Hello,

We supply small beekeepers, mostly people with a handful of hives who crush their comb because an extractor isn't worth buying. They need a bench-top, hand-operated screw press that squeezes the honey out and keeps the wax back. We expect to sell about 3,000 a year as a middle-priced product: it should last for years, but it isn't a showpiece.

One charge should be at least 10 litres of crushed comb, pressed down to a wax cake no thicker than 30 mm. We want 3.5 kN on the comb with no more than 100 N of effort at each hand. The pressure must stay on by itself for several minutes while the honey drains.

The press stands loose on a kitchen table, which nobody will drill. Its footprint must stay within 400 x 400 mm, and empty it may weigh 10 kg at most, since it is carried to the sink and up to the attic. Customers catch the honey in their own bowls, up to 85 mm high, so the outlet has to clear that.

Filling, opening and taking out the cake must need no tools. Everything is washed in warm water. All that touches honey must suit the food-contact rules (EC 1935/2004), and we won't accept plating or paint there.

It will be made by a stainless sheet-metal shop that works in batches. They have no deep-drawing press, and all their welding is TIG, done by hand.

Kind regards

**Design reasoning**

**How wide, and where the honey goes**

Ten litres can be tall or broad. A 180 mm bore needs 393 mm of height, and the screw then has almost 400 mm to travel. A 300 mm basket is only about 145 mm high, but with a 59 mm gutter and rim all round it the press is 418 mm across, outside the footprint. I settle on a basket 240 mm outside, 236 mm inside and 276 mm high. It holds 11.9 litres to its edge.

Honey has to leave through the wall and be caught. A full-height outer pot of 300 mm would add about π × 300 × 250 × 2 mm³, or 3.7 kg, and break the mass limit. A shallow tray, 27 mm high, catches the same honey, because it runs down the outside of the basket. The tray is also the basket's floor. A 25 mm drain sits in the gutter, 143 mm in front of the axis, over a bought weld elbow of 32 mm tube. With the tray 150 mm above the table, the elbow's underside is at 97 mm, so the 85 mm bowl fits.

**A closed ring for the force**

I rate the press at 4 kN. The legs shouldn't feel any of it: the force goes from screw to plate, comb and tray floor, and must return to the nut above the basket.

A gantry welded across the top would stop a full-width plate from going in. A hinged beam needs a pin and a latch, both hard to rinse. I choose a loose crossbar that slides under two rod loops, one on each side. It lies on the basket's rim, and when the screw meets the plate the bar rises 8 mm and locks against the loops. Their legs, 57 mm apart inside, stop the 55 mm bar from turning. Once the screw is wound clear of the plate, the bar shifts 29 mm lengthwise, clears one loop and tilts out, with no tools.

The bar is 304 box section, 55 x 22 x 3, 290 long. Between loops 238 mm apart it sees 4,000 × 238 / 4 = 238 N m. With the screw's hole taken out of the upper wall and the nut filling the lower hole, I is about 25,000 mm⁴, which gives roughly 105 MPa on average through the upper wall. That wall is in tension, so it gets only the 19 mm screw hole. The 28 mm hole for the nut goes in the lower one.

Each loop leg of 6 mm rod carries 1 kN, or 35 MPa. But the leg lies against the basket and must pass the rim, which pushes it 6.2 mm out of line. Standing free, that kink would bend at 1,000 × 6.2 / 21.2 = 292 MPa, beyond annealed 304 at 207. So the kink bears on the rim, and the rod is bright drawn, yielding at 350. I don't weld there, because heat would soften it. The legs are welded to the tray and to the basket's plain top band. The bar's rounded corners seat in the loops' bends, since each millimetre that the load sits inside a leg's line costs another 47 MPa.

The floor takes about 0.09 MPa. A flat 2 mm sheet, even clamped at the basket wall, would reach 0.75 × 0.09 × (118/2)² ≈ 240 MPa. An 8 mm dome carries the load as a shell at about 19 MPa away from its edge, and it sheds honey outward. The bending at that edge isn't shown yet and must be worked out before release. Twelve notches, 47 x 3 mm, in the basket's lower edge let that honey out and leave twelve 15 mm feet to weld.

**Screw, plate and socket**

The thread is M18 x 2.5. An M12 would need 143 turns for 250 mm of travel; this one needs 100. Its lead angle is under 3 degrees, so it holds itself while honey drains. With friction at 0.2, thread and tip together take about 3.55 N m per kN. Hands pushing 75 mm from the axis at 100 N each give 15 N m, hence 4.2 kN. On a well-oiled thread at 0.15 the same effort gives about 5.5 kN, so the structure must bear that too.

The plate can't be fixed to the screw, because the bar leaves sideways. It lies loose on the comb, 230 mm across, with 3 mm of room all round. A flat 4 mm disc would average 147 MPa across its diameter and more around the middle, so I press in a conical boss 10 mm high and six ribs. What stress remains in the formed plate at 5.5 kN has still to be calculated before release. A turned socket is welded through the boss. Its funnel catches the tip up to 22 mm off centre, its bore keeps the plate within 2 degrees of square, and its 50 mm brim is the grip for lifting the plate out.

The handle is a 25 x 2 tube, 187 mm long over its soft caps. Seen from above it stays inside the loops, and at the bottom of the stroke it still leaves 25 mm above the bar for fingers.

**Making 3,000 a year without a deep-drawing press**

The tray is spun over a mandrel, which asks for an opening wall (5 degrees) and generous corners; its edge is curled and the drain drilled afterwards. The basket is punched flat with a cluster tool, rolled and seam welded. Its 6 mm holes stop short of the seam and of the top band. Legs are folded strip; braces, rim and loops are bent rod. The plate's shallow forms need one press stroke, then a trim. Nut, screw and socket are turned, and the bar and handle are sawn and drilled tube. The bar's section isn't a common stock size, so it is made to order. Only the caps are moulded, in TPE. All the steel is 304, uncoated.

Assembly starts with the elbow, welded to the tray and leak tested. Legs and braces follow. The basket's feet are welded to the tray, the rim to the basket, then the loops with their crowns level. Nut, socket and handle are welded into bar, plate and screw, and the nut's thread is chased. Everything is passivated and washed; frame, bar and handle are polished too. Then the caps are pushed on, the plate goes in, the bar is slid through the loops and the oiled screw is run in. The straining bag is bought sewn and packed with the press.

**Check against the brief**

- Charge of 10 litres: met without the spring named below. With the bar lying on the rim, about 10.7 litres fit under the plate, if the screw is run in only after the bar is in place. The 0.7 litres to spare are 16 mm of height, so a spring that takes more than that under the bar needs a taller basket.
- Cake of 30 mm: the travel is met. The plate can go down until it touches the floor, and 19 mm above that the cake is nowhere thicker than about 27 mm. Whether the comb yields that far at this force is to be tested.
- 3.5 kN at 100 N a hand: missed by one person alone; met by calculation only with an oiled thread, a helper steadying the press and the palms pushing near the handle's ends, 75 mm out. That takes about 83 N with friction at 0.2. Hands that grip 50 mm out would need about 124 N and miss it, as would a dry thread.
- Pressure held: met only in part. The thread locks itself, so the plate can't back off, but the force sinks as the comb yields and the user must turn again. How fast it sinks is to be tested. A spring between screw and plate must follow the comb down; its travel has to come from that test and may cost height.
- Footprint: met, 358 x 360 mm. The longer handle named below must end within 200 mm of the axis.
- Mass: met as drawn, about 9 kg. Grip, longer handle, coupling, spring, bag and the bar's thicker wall have only 1 kg between them and may exceed it, so they must be weighed before release.
- Bowl of 85 mm: met, 97 mm clear.
- Wax kept back: met only in part. Crumbs pass the basket's 6 mm holes, so a straining bag of food-grade polyester cloth comes with the press. Its 0.5 mm openings stop crumbs down to a twelfth of that size; finer ones still pass. Its round bottom is 236 mm across and its sides are 400 mm long, enough to line the 276 mm wall and fold 118 mm over the comb to the middle. Whether soft wax is squeezed through it, and whether it slows the honey or catches in the 3 mm beside the plate, is to be tested.
- No tools: met for filling and opening. The cake has to come out of the fixed basket by hand, which is to be tested.
- Washing, and years of life: to be tested. The hollow bar, the tray's curled edge, the joints between rods and basket, the bag and the new spring can hold honey.
- No coating: met. Food-contact migration, caps, thread oil and bag included, is to be tested.
- Middle price, and 3,000 a year: neither is shown. The cost and the hours of TIG welding by hand have to be worked out with the shop.

Some weak spots remain, and those that need a change stay open until it is made. Nothing limits the torque. When tightening, the handle must slip on the screw above the 3.5 × 3.55 = 12.4 N m that the brief's force takes, but by 15 N m. That costs a coupling to rinse, and whether it keeps so narrow a range when wet is to be tested. I estimate 155 MPa at the loops' kinks at 4 kN and 215 at 5.5 kN, which the drawn rod bears, but at the edge of the bar's hole a local peak of 200 rises to 275 and would yield, as annealed 304 does at 207. So the bar needs a thicker upper wall, sized for 5.5 kN. Both want a proof test. Stainless on stainless galls, so thread and socket need food-grade oil. At the very top of the stroke only about two turns of thread are engaged, which is acceptable while the comb is loose.

Standing loose, a full press grips the table with about 228 N × 0.3 × 0.15 m = 10 N m, less than the 15 N m at the handle. A drained one grips even less. So a helper must steady it for the last turns, as both hands are needed on the handle. Instead, one hand must push a longer handle 150 mm out, at about 83 N, and the other hold a new grip that runs round the frame as far out, always beside the first hand so that the two forces cancel. Their heights must be worked out so that nothing tips, traps fingers or blocks the crossbar's way out. The gutter is level and keeps some honey until the press is tipped, and the basket can't be taken off the tray for washing. The gutter needs a fall towards the drain; whether a fixed basket suits your customers is a question to you.

The model that follows has none of these changes yet. All of them hold up its release: coupling, handle, grip and thicker bar wall for safety, the spring to meet your brief, the gutter's fall to let the honey out. The bag is loose cloth and isn't drawn; it must pass its tests before release too.

design.py (build123d, millimetres) builds the pieces and their assembly, and ends with product, the parts list, where each made piece names the folder of its shop programs. Its other words: bodies: what moves as one, the first standing still; joins: how the copies of a body hold; joints: a tree, each at 0 in the pose drawn; after: joints that move first; holds_by: the pair that keeps a setting, or hand, or load; lifts_off: kept on by its weight, or free to be pulled out; stops: copies that meet at the end of a range; followers: pushed along until they touch; order: each copy with the way it comes from, and how far; show: about six seconds of the product at work; comes_out: pulls right out; carries: the load of its use; yearly: how many are made in a year; spec: the ratings, loads, sizes and flows of such a product; lead: screwed in along its way.

FILE: design.py
from math import cos, degrees, radians, sin, sqrt, tan

from build123d import *


SHEET = 2  # tray, basket and legs

# Stand: three folded angles with their corners outward, tied by rods
LEG_H, LEG_W, LEG_BEND = 150, 32, 2
LEG_CIRCLE, LEG_ANGLES = 163, (90, 210, 330)
BRACE_D, BRACE_HALF, BRACE_Z = 5, 114, 4.5
BRACE_END, BRACE_ANGLE, BRACE_BEND = 11, 15, 9  # ends bent to lie along the legs' flanges
BRACE_OUT = (LEG_CIRCLE * sin(radians(45)) - SHEET - BRACE_D / 2 - BRACE_HALF * sin(radians(BRACE_ANGLE))) / cos(radians(BRACE_ANGLE))

# Tray
TRAY_R, TRAY_H, TRAY_CORNER, TRAY_DRAFT = 170, 27, 4, 5
CURL_R, CURL_ANGLE = 4.5, 250
DOME_RISE, DOME_EDGE = 8, 114  # the floor is domed inside the basket, to bear the thrust and shed the honey
DOME_R = (DOME_EDGE**2 + DOME_RISE**2) / (2 * DOME_RISE)
FLOOR_Z = LEG_H + SHEET

# Spout: a stock weld elbow of 32 mm tube under the drain
SPOUT_D, SPOUT_WALL, SPOUT_BEND, SPOUT_NECK, SPOUT_LIP = 32, 1.5, 35, 2, 3
DRAIN_D, DRAIN_Y = 25, -143  # between basket and tray wall

# Basket and its rim
BASKET_R, BASKET_H = 120, 276
HOLE_D, HOLE_PITCH, ROW_PITCH = 6, 12.4, 10.7
HOLES = 56  # in a row; they leave a plain strip for the seam under the left loop
ROWS, FIRST_ROW = 22, 16.7
NOTCHES, NOTCH_L, NOTCH_H = 12, 47, 3  # the wall stands on short feet, between which the floor drains and is rinsed
RIM_D, RIM_R = 8, 122
RIM_Z = FLOOR_Z + BASKET_H + sqrt((RIM_D / 2) ** 2 - (RIM_R - BASKET_R) ** 2)

# Crossbar: a box section that lies on the rim and rises against the loops
BAR_L, BAR_H, BAR_LIFT = 290, 22, 8
BAR_W, BAR_WALL, BAR_CORNER = 55, 3, 4
BAR_HOLE, SCREW_HOLE = 28, 19  # for the nut in the lower wall, for the screw in the upper one
BAR_Z = RIM_Z + RIM_D / 2

# Nut: a bush with an M18 x 2.5 - 6H thread; the thrust pushes it against the bar's upper wall
NUT_D, NUT_BORE, NUT_MAJOR, NUT_ROOT = 27.8, 15.5, 18.3, 0.2
NUT_H = BAR_H - BAR_WALL

# Loops: they lie along the basket and are kinked round the rim
LOOP_D, LOOP_BEND, KINK_ANGLE = 6, 10, 30
BAR_PLAY = 2
LOOP_HALF = (BAR_W + BAR_PLAY + LOOP_D) / 2
LOOP_X = sqrt((BASKET_R + LOOP_D / 2) ** 2 - LOOP_HALF**2)
KINK = sqrt((RIM_R + (RIM_D + LOOP_D) / 2) ** 2 - LOOP_HALF**2) - LOOP_X
# The lifted bar seats with its corners in the loop's bends, so that the crown is pulled rather than bent
NEST = LOOP_BEND - LOOP_D / 2 - BAR_CORNER
CROWN_Z = BAR_Z + BAR_H + BAR_LIFT + NEST - sqrt(NEST**2 - (NEST - BAR_PLAY / 2) ** 2) + LOOP_D / 2

# Handle and caps
HANDLE_D, HANDLE_L, HANDLE_Z, HANDLE_TURN = 25, 180, 597, -37
HANDLE_WALL, HANDLE_HOLE, HANDLE_CHAMFER = 2, 15.25, 0.5
CAP_D, CAP_L, CAP_ROUND, CAP_DRAFT = 28, 27, 3, 0.5
CAP_CROWN, PIP_D, PIP_H = 1, 2, 0.3  # the end is slightly domed, with the gate's pip in its middle
CAP_BORE, CAP_END = 24.6, 3  # stretched over the tube
GROOVE_D, GROOVE_W, GROOVE_AT, BEAD_R = 24, 3, 19, 1.2  # a bead in each cap catches in a groove of the tube

# Screw: M18 x 2.5 - 6g, right hand; long enough to leave 25 mm for fingers between handle and bar in an empty press
SCREW_D, PITCH, THREAD_DEPTH, THREAD_ROOT = 18, 2.5, 1.4, 0.65
SCREW_L, SCREW_IN_HANDLE = 334, 6
TIP_D, TIP_L, TIP_FLAT, POINT = 15, 40, 4, 118  # both ends are plain; the tip's blunt cone bears in the socket's drill point
POINT_SLOPE = tan(radians(90 - POINT / 2))
TIP_CONE, LEAD_IN = (TIP_D - TIP_FLAT) / 2 * POINT_SLOPE, (SCREW_D - TIP_D) / 2
THREAD_TURNS = int((SCREW_L - TIP_L) / PITCH)
TIP_Z = HANDLE_Z - HANDLE_D / 2 + SCREW_IN_HANDLE - SCREW_L

# Socket: its funnel finds the tip, its bore keeps the plate square and holds the tip's oil, and fingers lift the plate by its brim
SOCKET_D, SOCKET_H, SOCKET_BORE, SOCKET_FLOOR = 26, 32, 15.5, 3
STUB_D, STUB_L = 22, 11.5  # goes through the plate, up to the shoulder that bears on it
BRIM_D, BRIM_T, FUNNEL_D, FUNNEL_ANGLE = 50, 2.5, 48, 25
FUNNEL_SLOPE = tan(radians(FUNNEL_ANGLE))
NECK_Z = SOCKET_H - BRIM_T - (BRIM_D - SOCKET_D) / 2 * FUNNEL_SLOPE
FUNNEL_H = (FUNNEL_D - SOCKET_BORE) / 2 * FUNNEL_SLOPE
SOCKET_Z = TIP_Z - TIP_FLAT / 2 * POINT_SLOPE - SOCKET_FLOOR

# Press plate: it lies loose on the comb; a conical boss spreads the socket's thrust
PLATE_D, PLATE_T, PLATE_HOLE = 230, 4, 22.5
BOSS_R, BOSS_ROUND, BOSS_ANGLE, BOSS_SLOPE = 17, 10, 15, 36
RIBS, RIB_FROM, RIB_TO, RIB_R, RIB_H, RIB_ROUND = 6, 72, 96, 13, 4, 3
PLATE_Z = SOCKET_Z + STUB_L
# The boss's foot, from the middle of its flat top
FOOT_R = BOSS_R + 2 * BOSS_ROUND * sin(radians(BOSS_ANGLE)) + BOSS_SLOPE * cos(radians(BOSS_ANGLE))
FOOT_Z = -2 * BOSS_ROUND * (1 - cos(radians(BOSS_ANGLE))) - BOSS_SLOPE * sin(radians(BOSS_ANGLE))

ON_BASE = (Align.CENTER, Align.CENTER, Align.MIN)


def tray_profile():
    """The tray's inner face, from the middle of the floor to the end of the curled rim."""
    rise = TRAY_H - SHEET - CURL_R * (1 - sin(radians(TRAY_DRAFT)))
    corner = TRAY_R - SHEET
    with BuildLine() as profile:
        dome = RadiusArc((0, SHEET + DOME_RISE), (DOME_EDGE, SHEET), DOME_R)
        wall = FilletPolyline(dome @ 1, (corner, SHEET), (corner + rise * tan(radians(TRAY_DRAFT)), SHEET + rise), radius=TRAY_CORNER)
        JernArc(wall @ 1, wall % 1, CURL_R, -CURL_ANGLE)
    return profile.wire()


def make_tray():
    profile = tray_profile()
    with BuildPart() as tray:
        with BuildSketch(Plane.XZ):
            with BuildLine():
                add(profile)
                offset(amount=SHEET, side=Side.RIGHT)
            make_face()
        revolve()
        with Locations((0, DRAIN_Y, SHEET)):
            Hole(DRAIN_D / 2)
    return tray.part


def make_leg():
    with BuildPart() as leg:
        with BuildSketch() as angle:
            Rectangle(LEG_W, LEG_W, align=Align.MIN)
            with Locations((SHEET, SHEET)):
                Rectangle(LEG_W, LEG_W, align=Align.MIN, mode=Mode.SUBTRACT)
            outer, inner = angle.vertices().sort_by_distance((0, 0))[:2]
            fillet(outer, LEG_BEND + SHEET)
            fillet(angle.vertices().sort_by_distance(inner)[0], LEG_BEND)
        extrude(amount=LEG_H)
    return leg.part


def brace_corners():
    """The corners of a brace's centre line."""
    x, y = BRACE_HALF + BRACE_END * cos(radians(BRACE_ANGLE)), BRACE_END * sin(radians(BRACE_ANGLE))
    return [(-x, y, 0), (-BRACE_HALF, 0, 0), (BRACE_HALF, 0, 0), (x, y, 0)]


def make_brace():
    with BuildPart() as brace:
        with BuildLine():
            path = FilletPolyline(brace_corners(), radius=BRACE_BEND)
        with BuildSketch(Plane(path @ 0, z_dir=path % 0)):
            Circle(BRACE_D / 2)
        sweep()
    return brace.part


def make_spout():
    drop, reach = SPOUT_NECK + SPOUT_BEND, SPOUT_BEND + SPOUT_LIP
    with BuildPart() as spout:
        with BuildLine(Plane.YZ):
            FilletPolyline((0, 0), (0, -drop), (-reach, -drop), radius=SPOUT_BEND)
        with BuildSketch():
            Circle(SPOUT_D / 2)
            Circle(SPOUT_D / 2 - SPOUT_WALL, mode=Mode.SUBTRACT)
        sweep()
    return spout.part


def make_basket():
    middle = BASKET_R - SHEET / 2
    step = degrees(HOLE_PITCH / middle)
    rows = [Location((0, 0, FIRST_ROW + i * ROW_PITCH), (0, 0, (i % 2 - 0.5) * step / 2)) for i in range(ROWS)]
    with BuildPart() as notch:
        with BuildSketch(Plane.YZ):
            SlotOverall(2 * middle * sin(NOTCH_L / 2 / middle), 2 * NOTCH_H)
        extrude(amount=BASKET_R + SHEET)
    with BuildPart() as basket:
        Cylinder(BASKET_R, BASKET_H, align=ON_BASE)
        Hole(BASKET_R - SHEET)
        with PolarLocations(0, NOTCHES):
            add(notch.part, mode=Mode.SUBTRACT)
        with Locations(rows), PolarLocations(middle, HOLES, 180 - (HOLES - 1) / 2 * step, HOLES * step):
            Cylinder(HOLE_D / 2, 2 * SHEET, rotation=(0, 90, 0), mode=Mode.SUBTRACT)
    return basket.part


def make_rim():
    with BuildPart() as rim:
        with BuildSketch(Plane.XZ), Locations((RIM_R, 0)):
            Circle(RIM_D / 2)
        revolve()
    return rim.part


def loop_corners():
    """The corners of a loop's centre line, from one foot over the crown to the other."""
    out = KINK + LOOP_BEND * (1 / cos(radians(KINK_ANGLE)) - 1)
    run, kink_z = out / tan(radians(KINK_ANGLE)), RIM_Z - FLOOR_Z
    side = [(0, 0), (0, kink_z - run), (out, kink_z), (0, kink_z + run), (0, CROWN_Z - FLOOR_Z)]
    return [(x, -LOOP_HALF, z) for x, z in side] + [(x, LOOP_HALF, z) for x, z in reversed(side)]


def make_loop():
    with BuildPart() as loop:
        with BuildLine():
            FilletPolyline(loop_corners(), radius=LOOP_BEND)
        with BuildSketch(), Locations((0, -LOOP_HALF)):
            Circle(LOOP_D / 2)
        sweep()
    return loop.part


def make_crossbar():
    with BuildPart() as bar:
        with BuildSketch(Plane.YZ), Locations((0, BAR_H / 2)):
            RectangleRounded(BAR_W, BAR_H, BAR_CORNER)
            RectangleRounded(BAR_W - 2 * BAR_WALL, BAR_H - 2 * BAR_WALL, BAR_CORNER - BAR_WALL, mode=Mode.SUBTRACT)
        extrude(amount=BAR_L / 2, both=True)
        Hole(SCREW_HOLE / 2)
        Cylinder(BAR_HOLE / 2, BAR_H / 2, align=ON_BASE, mode=Mode.SUBTRACT)
    return bar.part


def thread_groove(floor, mouth, width):
    """One turn of a 60 degree groove, from its floor of this width to the radius of its mouth."""
    flank = abs(mouth - floor) * tan(radians(30))
    with BuildPart() as groove:
        with BuildLine():
            Helix(PITCH, PITCH, SCREW_D / 2)
        with BuildSketch(Plane.XZ):
            Polygon((floor, -width / 2), (mouth, -width / 2 - flank), (mouth, width / 2 + flank), (floor, width / 2), align=None)
        sweep(is_frenet=True)
    return groove.part


def make_nut():
    groove = thread_groove(NUT_MAJOR / 2, NUT_BORE / 2 - 0.1, NUT_ROOT)
    with BuildPart() as nut:
        Cylinder(NUT_D / 2, NUT_H, align=ON_BASE)
        with Locations((0, 0, NUT_H)):
            CounterSinkHole(NUT_BORE / 2, SCREW_HOLE / 2, counter_sink_angle=90)
        with Locations([(0, 0, i * PITCH) for i in range(-2, round(NUT_H / PITCH) + 1)]):
            add(groove, mode=Mode.SUBTRACT)
    return nut.part


def make_screw():
    tip, major, end = TIP_D / 2, SCREW_D / 2, SCREW_L - SCREW_IN_HANDLE
    groove = thread_groove(major - THREAD_DEPTH, major + 0.1, THREAD_ROOT)
    with BuildPart() as screw:
        with BuildSketch(Plane.XZ):
            Polygon((0, 0), (TIP_FLAT / 2, 0), (tip, TIP_CONE), (tip, TIP_L - LEAD_IN), (major, TIP_L),
                    (major, end - LEAD_IN), (tip, end), (tip, SCREW_L), (0, SCREW_L), align=None)
        revolve()
        with Locations([(0, 0, TIP_L + i * PITCH) for i in range(-1, THREAD_TURNS - 1)]):
            add(groove, mode=Mode.SUBTRACT)
    return screw.part


def make_handle():
    with BuildPart() as handle:
        with BuildSketch(Plane.YZ):
            Circle(HANDLE_D / 2)
            Circle(HANDLE_D / 2 - HANDLE_WALL, mode=Mode.SUBTRACT)
        extrude(amount=HANDLE_L / 2, both=True)
        chamfer(handle.edges().filter_by(GeomType.CIRCLE).group_by(SortBy.RADIUS)[-1], HANDLE_CHAMFER)
        with BuildSketch(), Locations([(side * (HANDLE_L / 2 - GROOVE_AT), HANDLE_D / 2) for side in (-1, 1)]):
            Rectangle(GROOVE_W, HANDLE_D - GROOVE_D)
        revolve(axis=Axis.X, mode=Mode.SUBTRACT)
        # The screw enters through the underside, up to its thread
        with BuildSketch():
            Circle(HANDLE_HOLE / 2)
        extrude(amount=-HANDLE_D, mode=Mode.SUBTRACT)
    return handle.part


def make_cap():
    side = CAP_L - CAP_CROWN
    with BuildPart() as cap:
        with BuildSketch(Plane.XZ) as section:
            with BuildLine():
                wall = Polyline((0, CAP_L), (0, 0), (CAP_D / 2, 0), (CAP_D / 2 - side * tan(radians(CAP_DRAFT)), side))
                TangentArc(wall @ 0, wall @ 1, tangent=(1, 0))
            make_face()
            fillet(section.vertices().sort_by(Axis.X)[-2], CAP_ROUND)
        revolve()
        Cylinder(PIP_D / 2, CAP_L + PIP_H, align=ON_BASE)
        Cylinder(CAP_BORE / 2, CAP_L - CAP_END, align=ON_BASE, mode=Mode.SUBTRACT)
        with BuildSketch(Plane.XZ), Locations((GROOVE_D / 2 + BEAD_R, CAP_L - CAP_END - GROOVE_AT)):
            Circle(BEAD_R)
            split(bisect_by=Plane.YZ.offset(GROOVE_D / 2 + BEAD_R), keep=Keep.BOTTOM)
        revolve()
    return cap.part


def make_socket():
    stub, neck, brim, bore = STUB_D / 2, SOCKET_D / 2, BRIM_D / 2, SOCKET_BORE / 2
    with BuildPart() as socket:
        with BuildSketch(Plane.XZ):
            Polygon((0, 0), (stub, 0), (stub, STUB_L), (neck, STUB_L), (neck, NECK_Z), (brim, SOCKET_H - BRIM_T), (brim, SOCKET_H),
                    (FUNNEL_D / 2, SOCKET_H), (bore, SOCKET_H - FUNNEL_H), (bore, SOCKET_FLOOR + bore * POINT_SLOPE), (0, SOCKET_FLOOR), align=None)
        revolve()
    return socket.part


def pressed_face(diameter, below):
    """A block whose top is the press plate's upper face, or the face that lies this far below it."""
    flat_z, base_z, rib_z = FOOT_Z - below, FOOT_Z - 8 * PLATE_T, FOOT_Z + RIB_H - RIB_R
    with BuildPart() as rib:
        with BuildSketch(), Locations(((RIB_FROM + RIB_TO) / 2, 0)):
            SlotCenterToCenter(RIB_TO - RIB_FROM, 2 * (RIB_R - below))
            split(bisect_by=Plane.XZ)
        revolve(axis=Axis.X)
    with BuildPart() as block:
        with BuildSketch(Plane.XZ):
            with BuildLine():
                top = Line((0, -below), (BOSS_R, -below))
                crest = JernArc(top @ 1, top % 1, BOSS_ROUND - below, -BOSS_ANGLE)
                slope = PolarLine(crest @ 1, BOSS_SLOPE, -BOSS_ANGLE)
                foot = JernArc(slope @ 1, slope % 1, BOSS_ROUND + below, BOSS_ANGLE)
                Polyline(foot @ 1, (diameter / 2, flat_z), (diameter / 2, base_z), (0, base_z), top @ 0)
            make_face()
        revolve()
        with Locations((0, 0, rib_z)), PolarLocations(0, RIBS):
            add(rib.part)
        flat = block.faces().filter_by(Plane.XY).sort_by(Axis.Z)[1]
        roots = flat.inner_wires().sort_by(SortBy.LENGTH)[:RIBS]
        fillet([edge for root in roots for edge in root.edges()], RIB_ROUND + below)
    return block.part


def make_press_plate():
    with BuildPart() as plate:
        add(pressed_face(PLATE_D, 0))
        add(pressed_face(2 * PLATE_D, PLATE_T), mode=Mode.SUBTRACT)
        Hole(PLATE_HOLE / 2)
    return plate.part


if __name__ == "__main__":
    leg, brace, loop, cap = make_leg(), make_brace(), make_loop(), make_cap()
    grip = Location((0, 0, HANDLE_Z), (0, 0, HANDLE_TURN))
    in_mesh = (BAR_Z - TIP_Z - TIP_L - PITCH / 2) / PITCH % 1 * 360  # the nut's groove meets the screw's crest
    assembly = Compound(children=[
        Pos(0, 0, LEG_H) * make_tray(),  # Tray-1
        *[Rot(0, 0, a) * Location((LEG_CIRCLE, 0, 0), (0, 0, 135)) * leg for a in LEG_ANGLES],  # Leg
        *[Rot(0, 0, a - 90) * Pos(0, -BRACE_OUT, BRACE_Z) * brace for a in LEG_ANGLES],  # Brace
        Pos(0, DRAIN_Y, LEG_H) * make_spout(),  # Spout-1
        Location((0, 0, FLOOR_Z), (0, 0, 180)) * make_basket(),  # Basket-1
        Pos(0, 0, RIM_Z) * make_rim(),  # Rim-1
        *[Rot(0, 0, a) * Pos(LOOP_X, 0, FLOOR_Z) * loop for a in (0, 180)],  # Loop
        Pos(0, 0, PLATE_Z) * make_press_plate(),  # Press plate-1
        Pos(0, 0, SOCKET_Z) * make_socket(),  # Socket-1
        Pos(0, 0, BAR_Z) * make_crossbar(),  # Crossbar-1
        Location((0, 0, BAR_Z), (0, 0, in_mesh)) * make_nut(),  # Nut-1
        Pos(0, 0, TIP_Z) * make_screw(),  # Screw-1
        grip * make_handle(),  # Handle-1
        *[grip * Rot(0, a, 0) * Pos(0, 0, HANDLE_L / 2 + CAP_END - CAP_L) * cap for a in (90, -90)],  # Cap
    ])

STEEL = {"material": "stainless steel 304", "finish": "stainless steel"}
POLISHED = {**STEEL, "finish": "polished stainless steel"}
# The plate's travel: down until the foot of its boss meets the tray's dome, up until its socket is just under the lifted bar
DOWN = PLATE_Z + FOOT_Z + BOSS_ROUND - (FLOOR_Z + DOME_RISE - DOME_R) - sqrt((DOME_R + BOSS_ROUND + PLATE_T) ** 2 - FOOT_R**2)
UP = BAR_Z + BAR_LIFT - 0.5 - SOCKET_H - SOCKET_Z
UNSCREWED = BAR_Z + NUT_H - TIP_Z - TIP_L + LEAD_IN  # the thread leaves the nut
CAKE = 19  # the plate stops this far short on 25 mm of wax
THRUST = 4000  # rated newtons on the plate; bar, loops and plate bear the 5500 that 15 N m gives on a well-oiled thread
TURN = 360 / PITCH  # degrees of the handle to a millimetre

product = {
    "name": "Honey press",
    "yearly": 3000,
    "pieces": {
        "Tray": {"folder": "tray", **POLISHED},
        "Leg": {"folder": "leg", **POLISHED},
        "Brace": {"folder": "brace", **POLISHED},
        "Spout": {"bought": "weld elbow 90 deg, 32 x 1.5, stainless steel 304, polished", **POLISHED, "grams": 68},
        "Basket": {"folder": "basket", **POLISHED},
        "Rim": {"folder": "rim", **POLISHED},
        # Bright drawn rod, EN 10088-3 +C700, which yields at 350 MPa; the kinks see 215 MPa at 5500 N
        "Loop": {"folder": "loop", **POLISHED},
        "Press plate": {"folder": "press_plate", **STEEL},
        "Socket": {"folder": "socket", **STEEL},
        "Crossbar": {"folder": "crossbar", **POLISHED},
        "Nut": {"folder": "nut", **STEEL},
        "Screw": {"folder": "screw", **STEEL},
        "Handle": {"folder": "handle", **POLISHED},
        "Cap": {"folder": "cap", "material": "TPE", "finish": "#d0242a plastic"},
    },
    "bodies": {
        "frame": ["Tray-1"],
        "crossbar": ["Crossbar-1", "Nut-1"],
        "spindle": ["Screw-1", "Handle-1", "Cap-1", "Cap-2"],
        "plate": ["Press plate-1", "Socket-1"],
    },
    # TIG welds: all round the spout, each foot of the basket and the loops, the screw under the handle, the nut's lower end,
    # and the socket on both faces of the plate. The beads are not drawn
    "joins": [
        ["Spout-1", "Tray-1", "weld"],
        *[[f"Leg-{i}", "Tray-1", "weld"] for i in (1, 2, 3)],
        *[[f"Brace-{i}", f"Leg-{k}", "weld"] for i in (1, 2, 3) for k in (1, 2, 3) if k != i],
        ["Basket-1", "Tray-1", "weld"],
        ["Rim-1", "Basket-1", "weld"],
        # Each leg is welded for 15 mm to the basket's plain band; its kink only bears on the rim, so that no weld softens it
        *[[f"Loop-{i}", other, "weld"] for i in (1, 2) for other in ("Tray-1", "Basket-1")],
        ["Socket-1", "Press plate-1", "weld"],
        ["Nut-1", "Crossbar-1", "weld"],
        ["Handle-1", "Screw-1", "weld"],
        # Each cap is both stretched over the tube and caught in its groove
        *[[f"Cap-{i}", "Handle-1", "press"] for i in (1, 2)],
    ],

    "joints": [
        # The bar rests on the rim between the loops' legs, and the screw's thrust lifts it.
        # With the tip wound out of the socket it also slides 29 mm lengthwise and tilts clear of one loop; only the lift is a joint
        {"name": "lift", "type": "slide", "on": "frame", "moves": "crossbar", "at": [0, 0, BAR_Z], "axis": [0, 0, 1],
         "range": [0, BAR_LIFT], "holds_by": "load", "lifts_off": True},
        # The thread locks itself; thread and socket get food-grade oil against galling.
        # It turns with the bar up or down, but presses only with the bar up, where its range is given
        {"name": "screw", "type": "screw", "on": "crossbar", "moves": "spindle", "at": [0, 0, BAR_Z], "axis": [0, 0, -1], "pitch": PITCH,
         "range": [-UNSCREWED * TURN, (BAR_LIFT + DOWN) * TURN], "after": {"lift": BAR_LIFT}, "comes_out": True},
        # The plate can also turn on the tip, and tilt by under 2 degrees
        {"name": "press", "type": "slide", "on": "frame", "moves": "plate", "at": [0, 0, TIP_Z], "axis": [0, 0, -1],
         "range": [-UP, DOWN], "after": {"lift": BAR_LIFT}, "holds_by": "load", "lifts_off": True, "comes_out": True},
    ],
    # Only the comb holds the plate against the tip: when the screw is unwound, the plate stays and is lifted by the socket's brim
    "followers": [{"joint": "press", "between": ["Socket-1", "Screw-1"], "toward": -1}],
    "stops": [
        {"joint": "lift", "at": 0, "between": ["Crossbar-1", "Rim-1"]},
        {"joint": "lift", "at": BAR_LIFT, "between": ["Crossbar-1", "Loop-1"]},
        {"joint": "press", "at": DOWN, "between": ["Press plate-1", "Tray-1"]},
    ],

    "order": [
        {"put": ["Tray-1"]},
        {"put": ["Spout-1"], "from": [0, 0, -1], "travel": 30},
        {"put": ["Leg-1", "Leg-2", "Leg-3"], "from": [0, 0, -1], "travel": 60},
        {"put": ["Brace-1", "Brace-2", "Brace-3"], "from": [0, 0, -1], "travel": 30},
        {"put": ["Basket-1"], "from": [0, 0, 1], "travel": 40},
        {"put": ["Rim-1"], "from": [0, 0, 1], "travel": 20},
        {"put": ["Loop-1"], "from": [1, 0, 0], "travel": 20},
        {"put": ["Loop-2"], "from": [-1, 0, 0], "travel": 20},
        {"group": "plate", "steps": [{"put": ["Press plate-1"]}, {"put": ["Socket-1"], "from": [0, 0, 1], "travel": 20}]},
        {"put": ["@plate"], "from": [0, 0, 1], "travel": 230},
        # The nut's thread is chased after welding
        {"group": "bar", "steps": [{"put": ["Crossbar-1"]}, {"put": ["Nut-1"], "from": [0, 0, -1], "travel": 30}]},
        {"put": ["@bar"], "from": [1, 0, 0], "travel": 340},
        {"group": "spindle", "steps": [
            {"put": ["Screw-1"]},
            {"put": ["Handle-1"], "from": [0, 0, 1], "travel": 30},
            {"put": ["Cap-1"], "from": [cos(radians(HANDLE_TURN)), sin(radians(HANDLE_TURN)), 0], "travel": 35},
            {"put": ["Cap-2"], "from": [-cos(radians(HANDLE_TURN)), -sin(radians(HANDLE_TURN)), 0], "travel": 35}]},
        {"put": ["@spindle"], "from": [0, 0, 1], "travel": 210, "lead": PITCH, "at": [0, 0, BAR_Z]},
    ],
    "show": [
        {"move": {"screw": BAR_LIFT * TURN, "lift": BAR_LIFT}, "seconds": 1.2},
        {"move": {"screw": (BAR_LIFT + DOWN - CAKE) * TURN}, "seconds": 4.5, "steady": True},
        {"move": {"screw": (DOWN - CAKE) * TURN, "lift": 0}, "seconds": 1},
    ],
    "carries": [{"on": ["Tray-1"], "newtons": 140}],
    "spec": {
        "size": [358, 360, 611],
        "grams": 9000,
        "work": [{"drive": "screw", "by": "hand", "out": "press", "travel": 250, "newtons": THRUST}],
        "loads": [{"joint": "screw", "newton_metres": 15},
                  # The comb presses evenly on the plate, so its force acts on the axis
                  {"on": "Socket-1", "newtons": THRUST, "way": [0, 0, 1], "at": [0, 0, SOCKET_Z]}],
        "flows": [{"of": "honey", "bar": 0, "in": [0, -BASKET_R / 2, FLOOR_Z + 2 * DOME_RISE],
                   "out": [0, DRAIN_Y - SPOUT_BEND, LEG_H - SPOUT_NECK - SPOUT_BEND], "bore": 5}],
    },
}
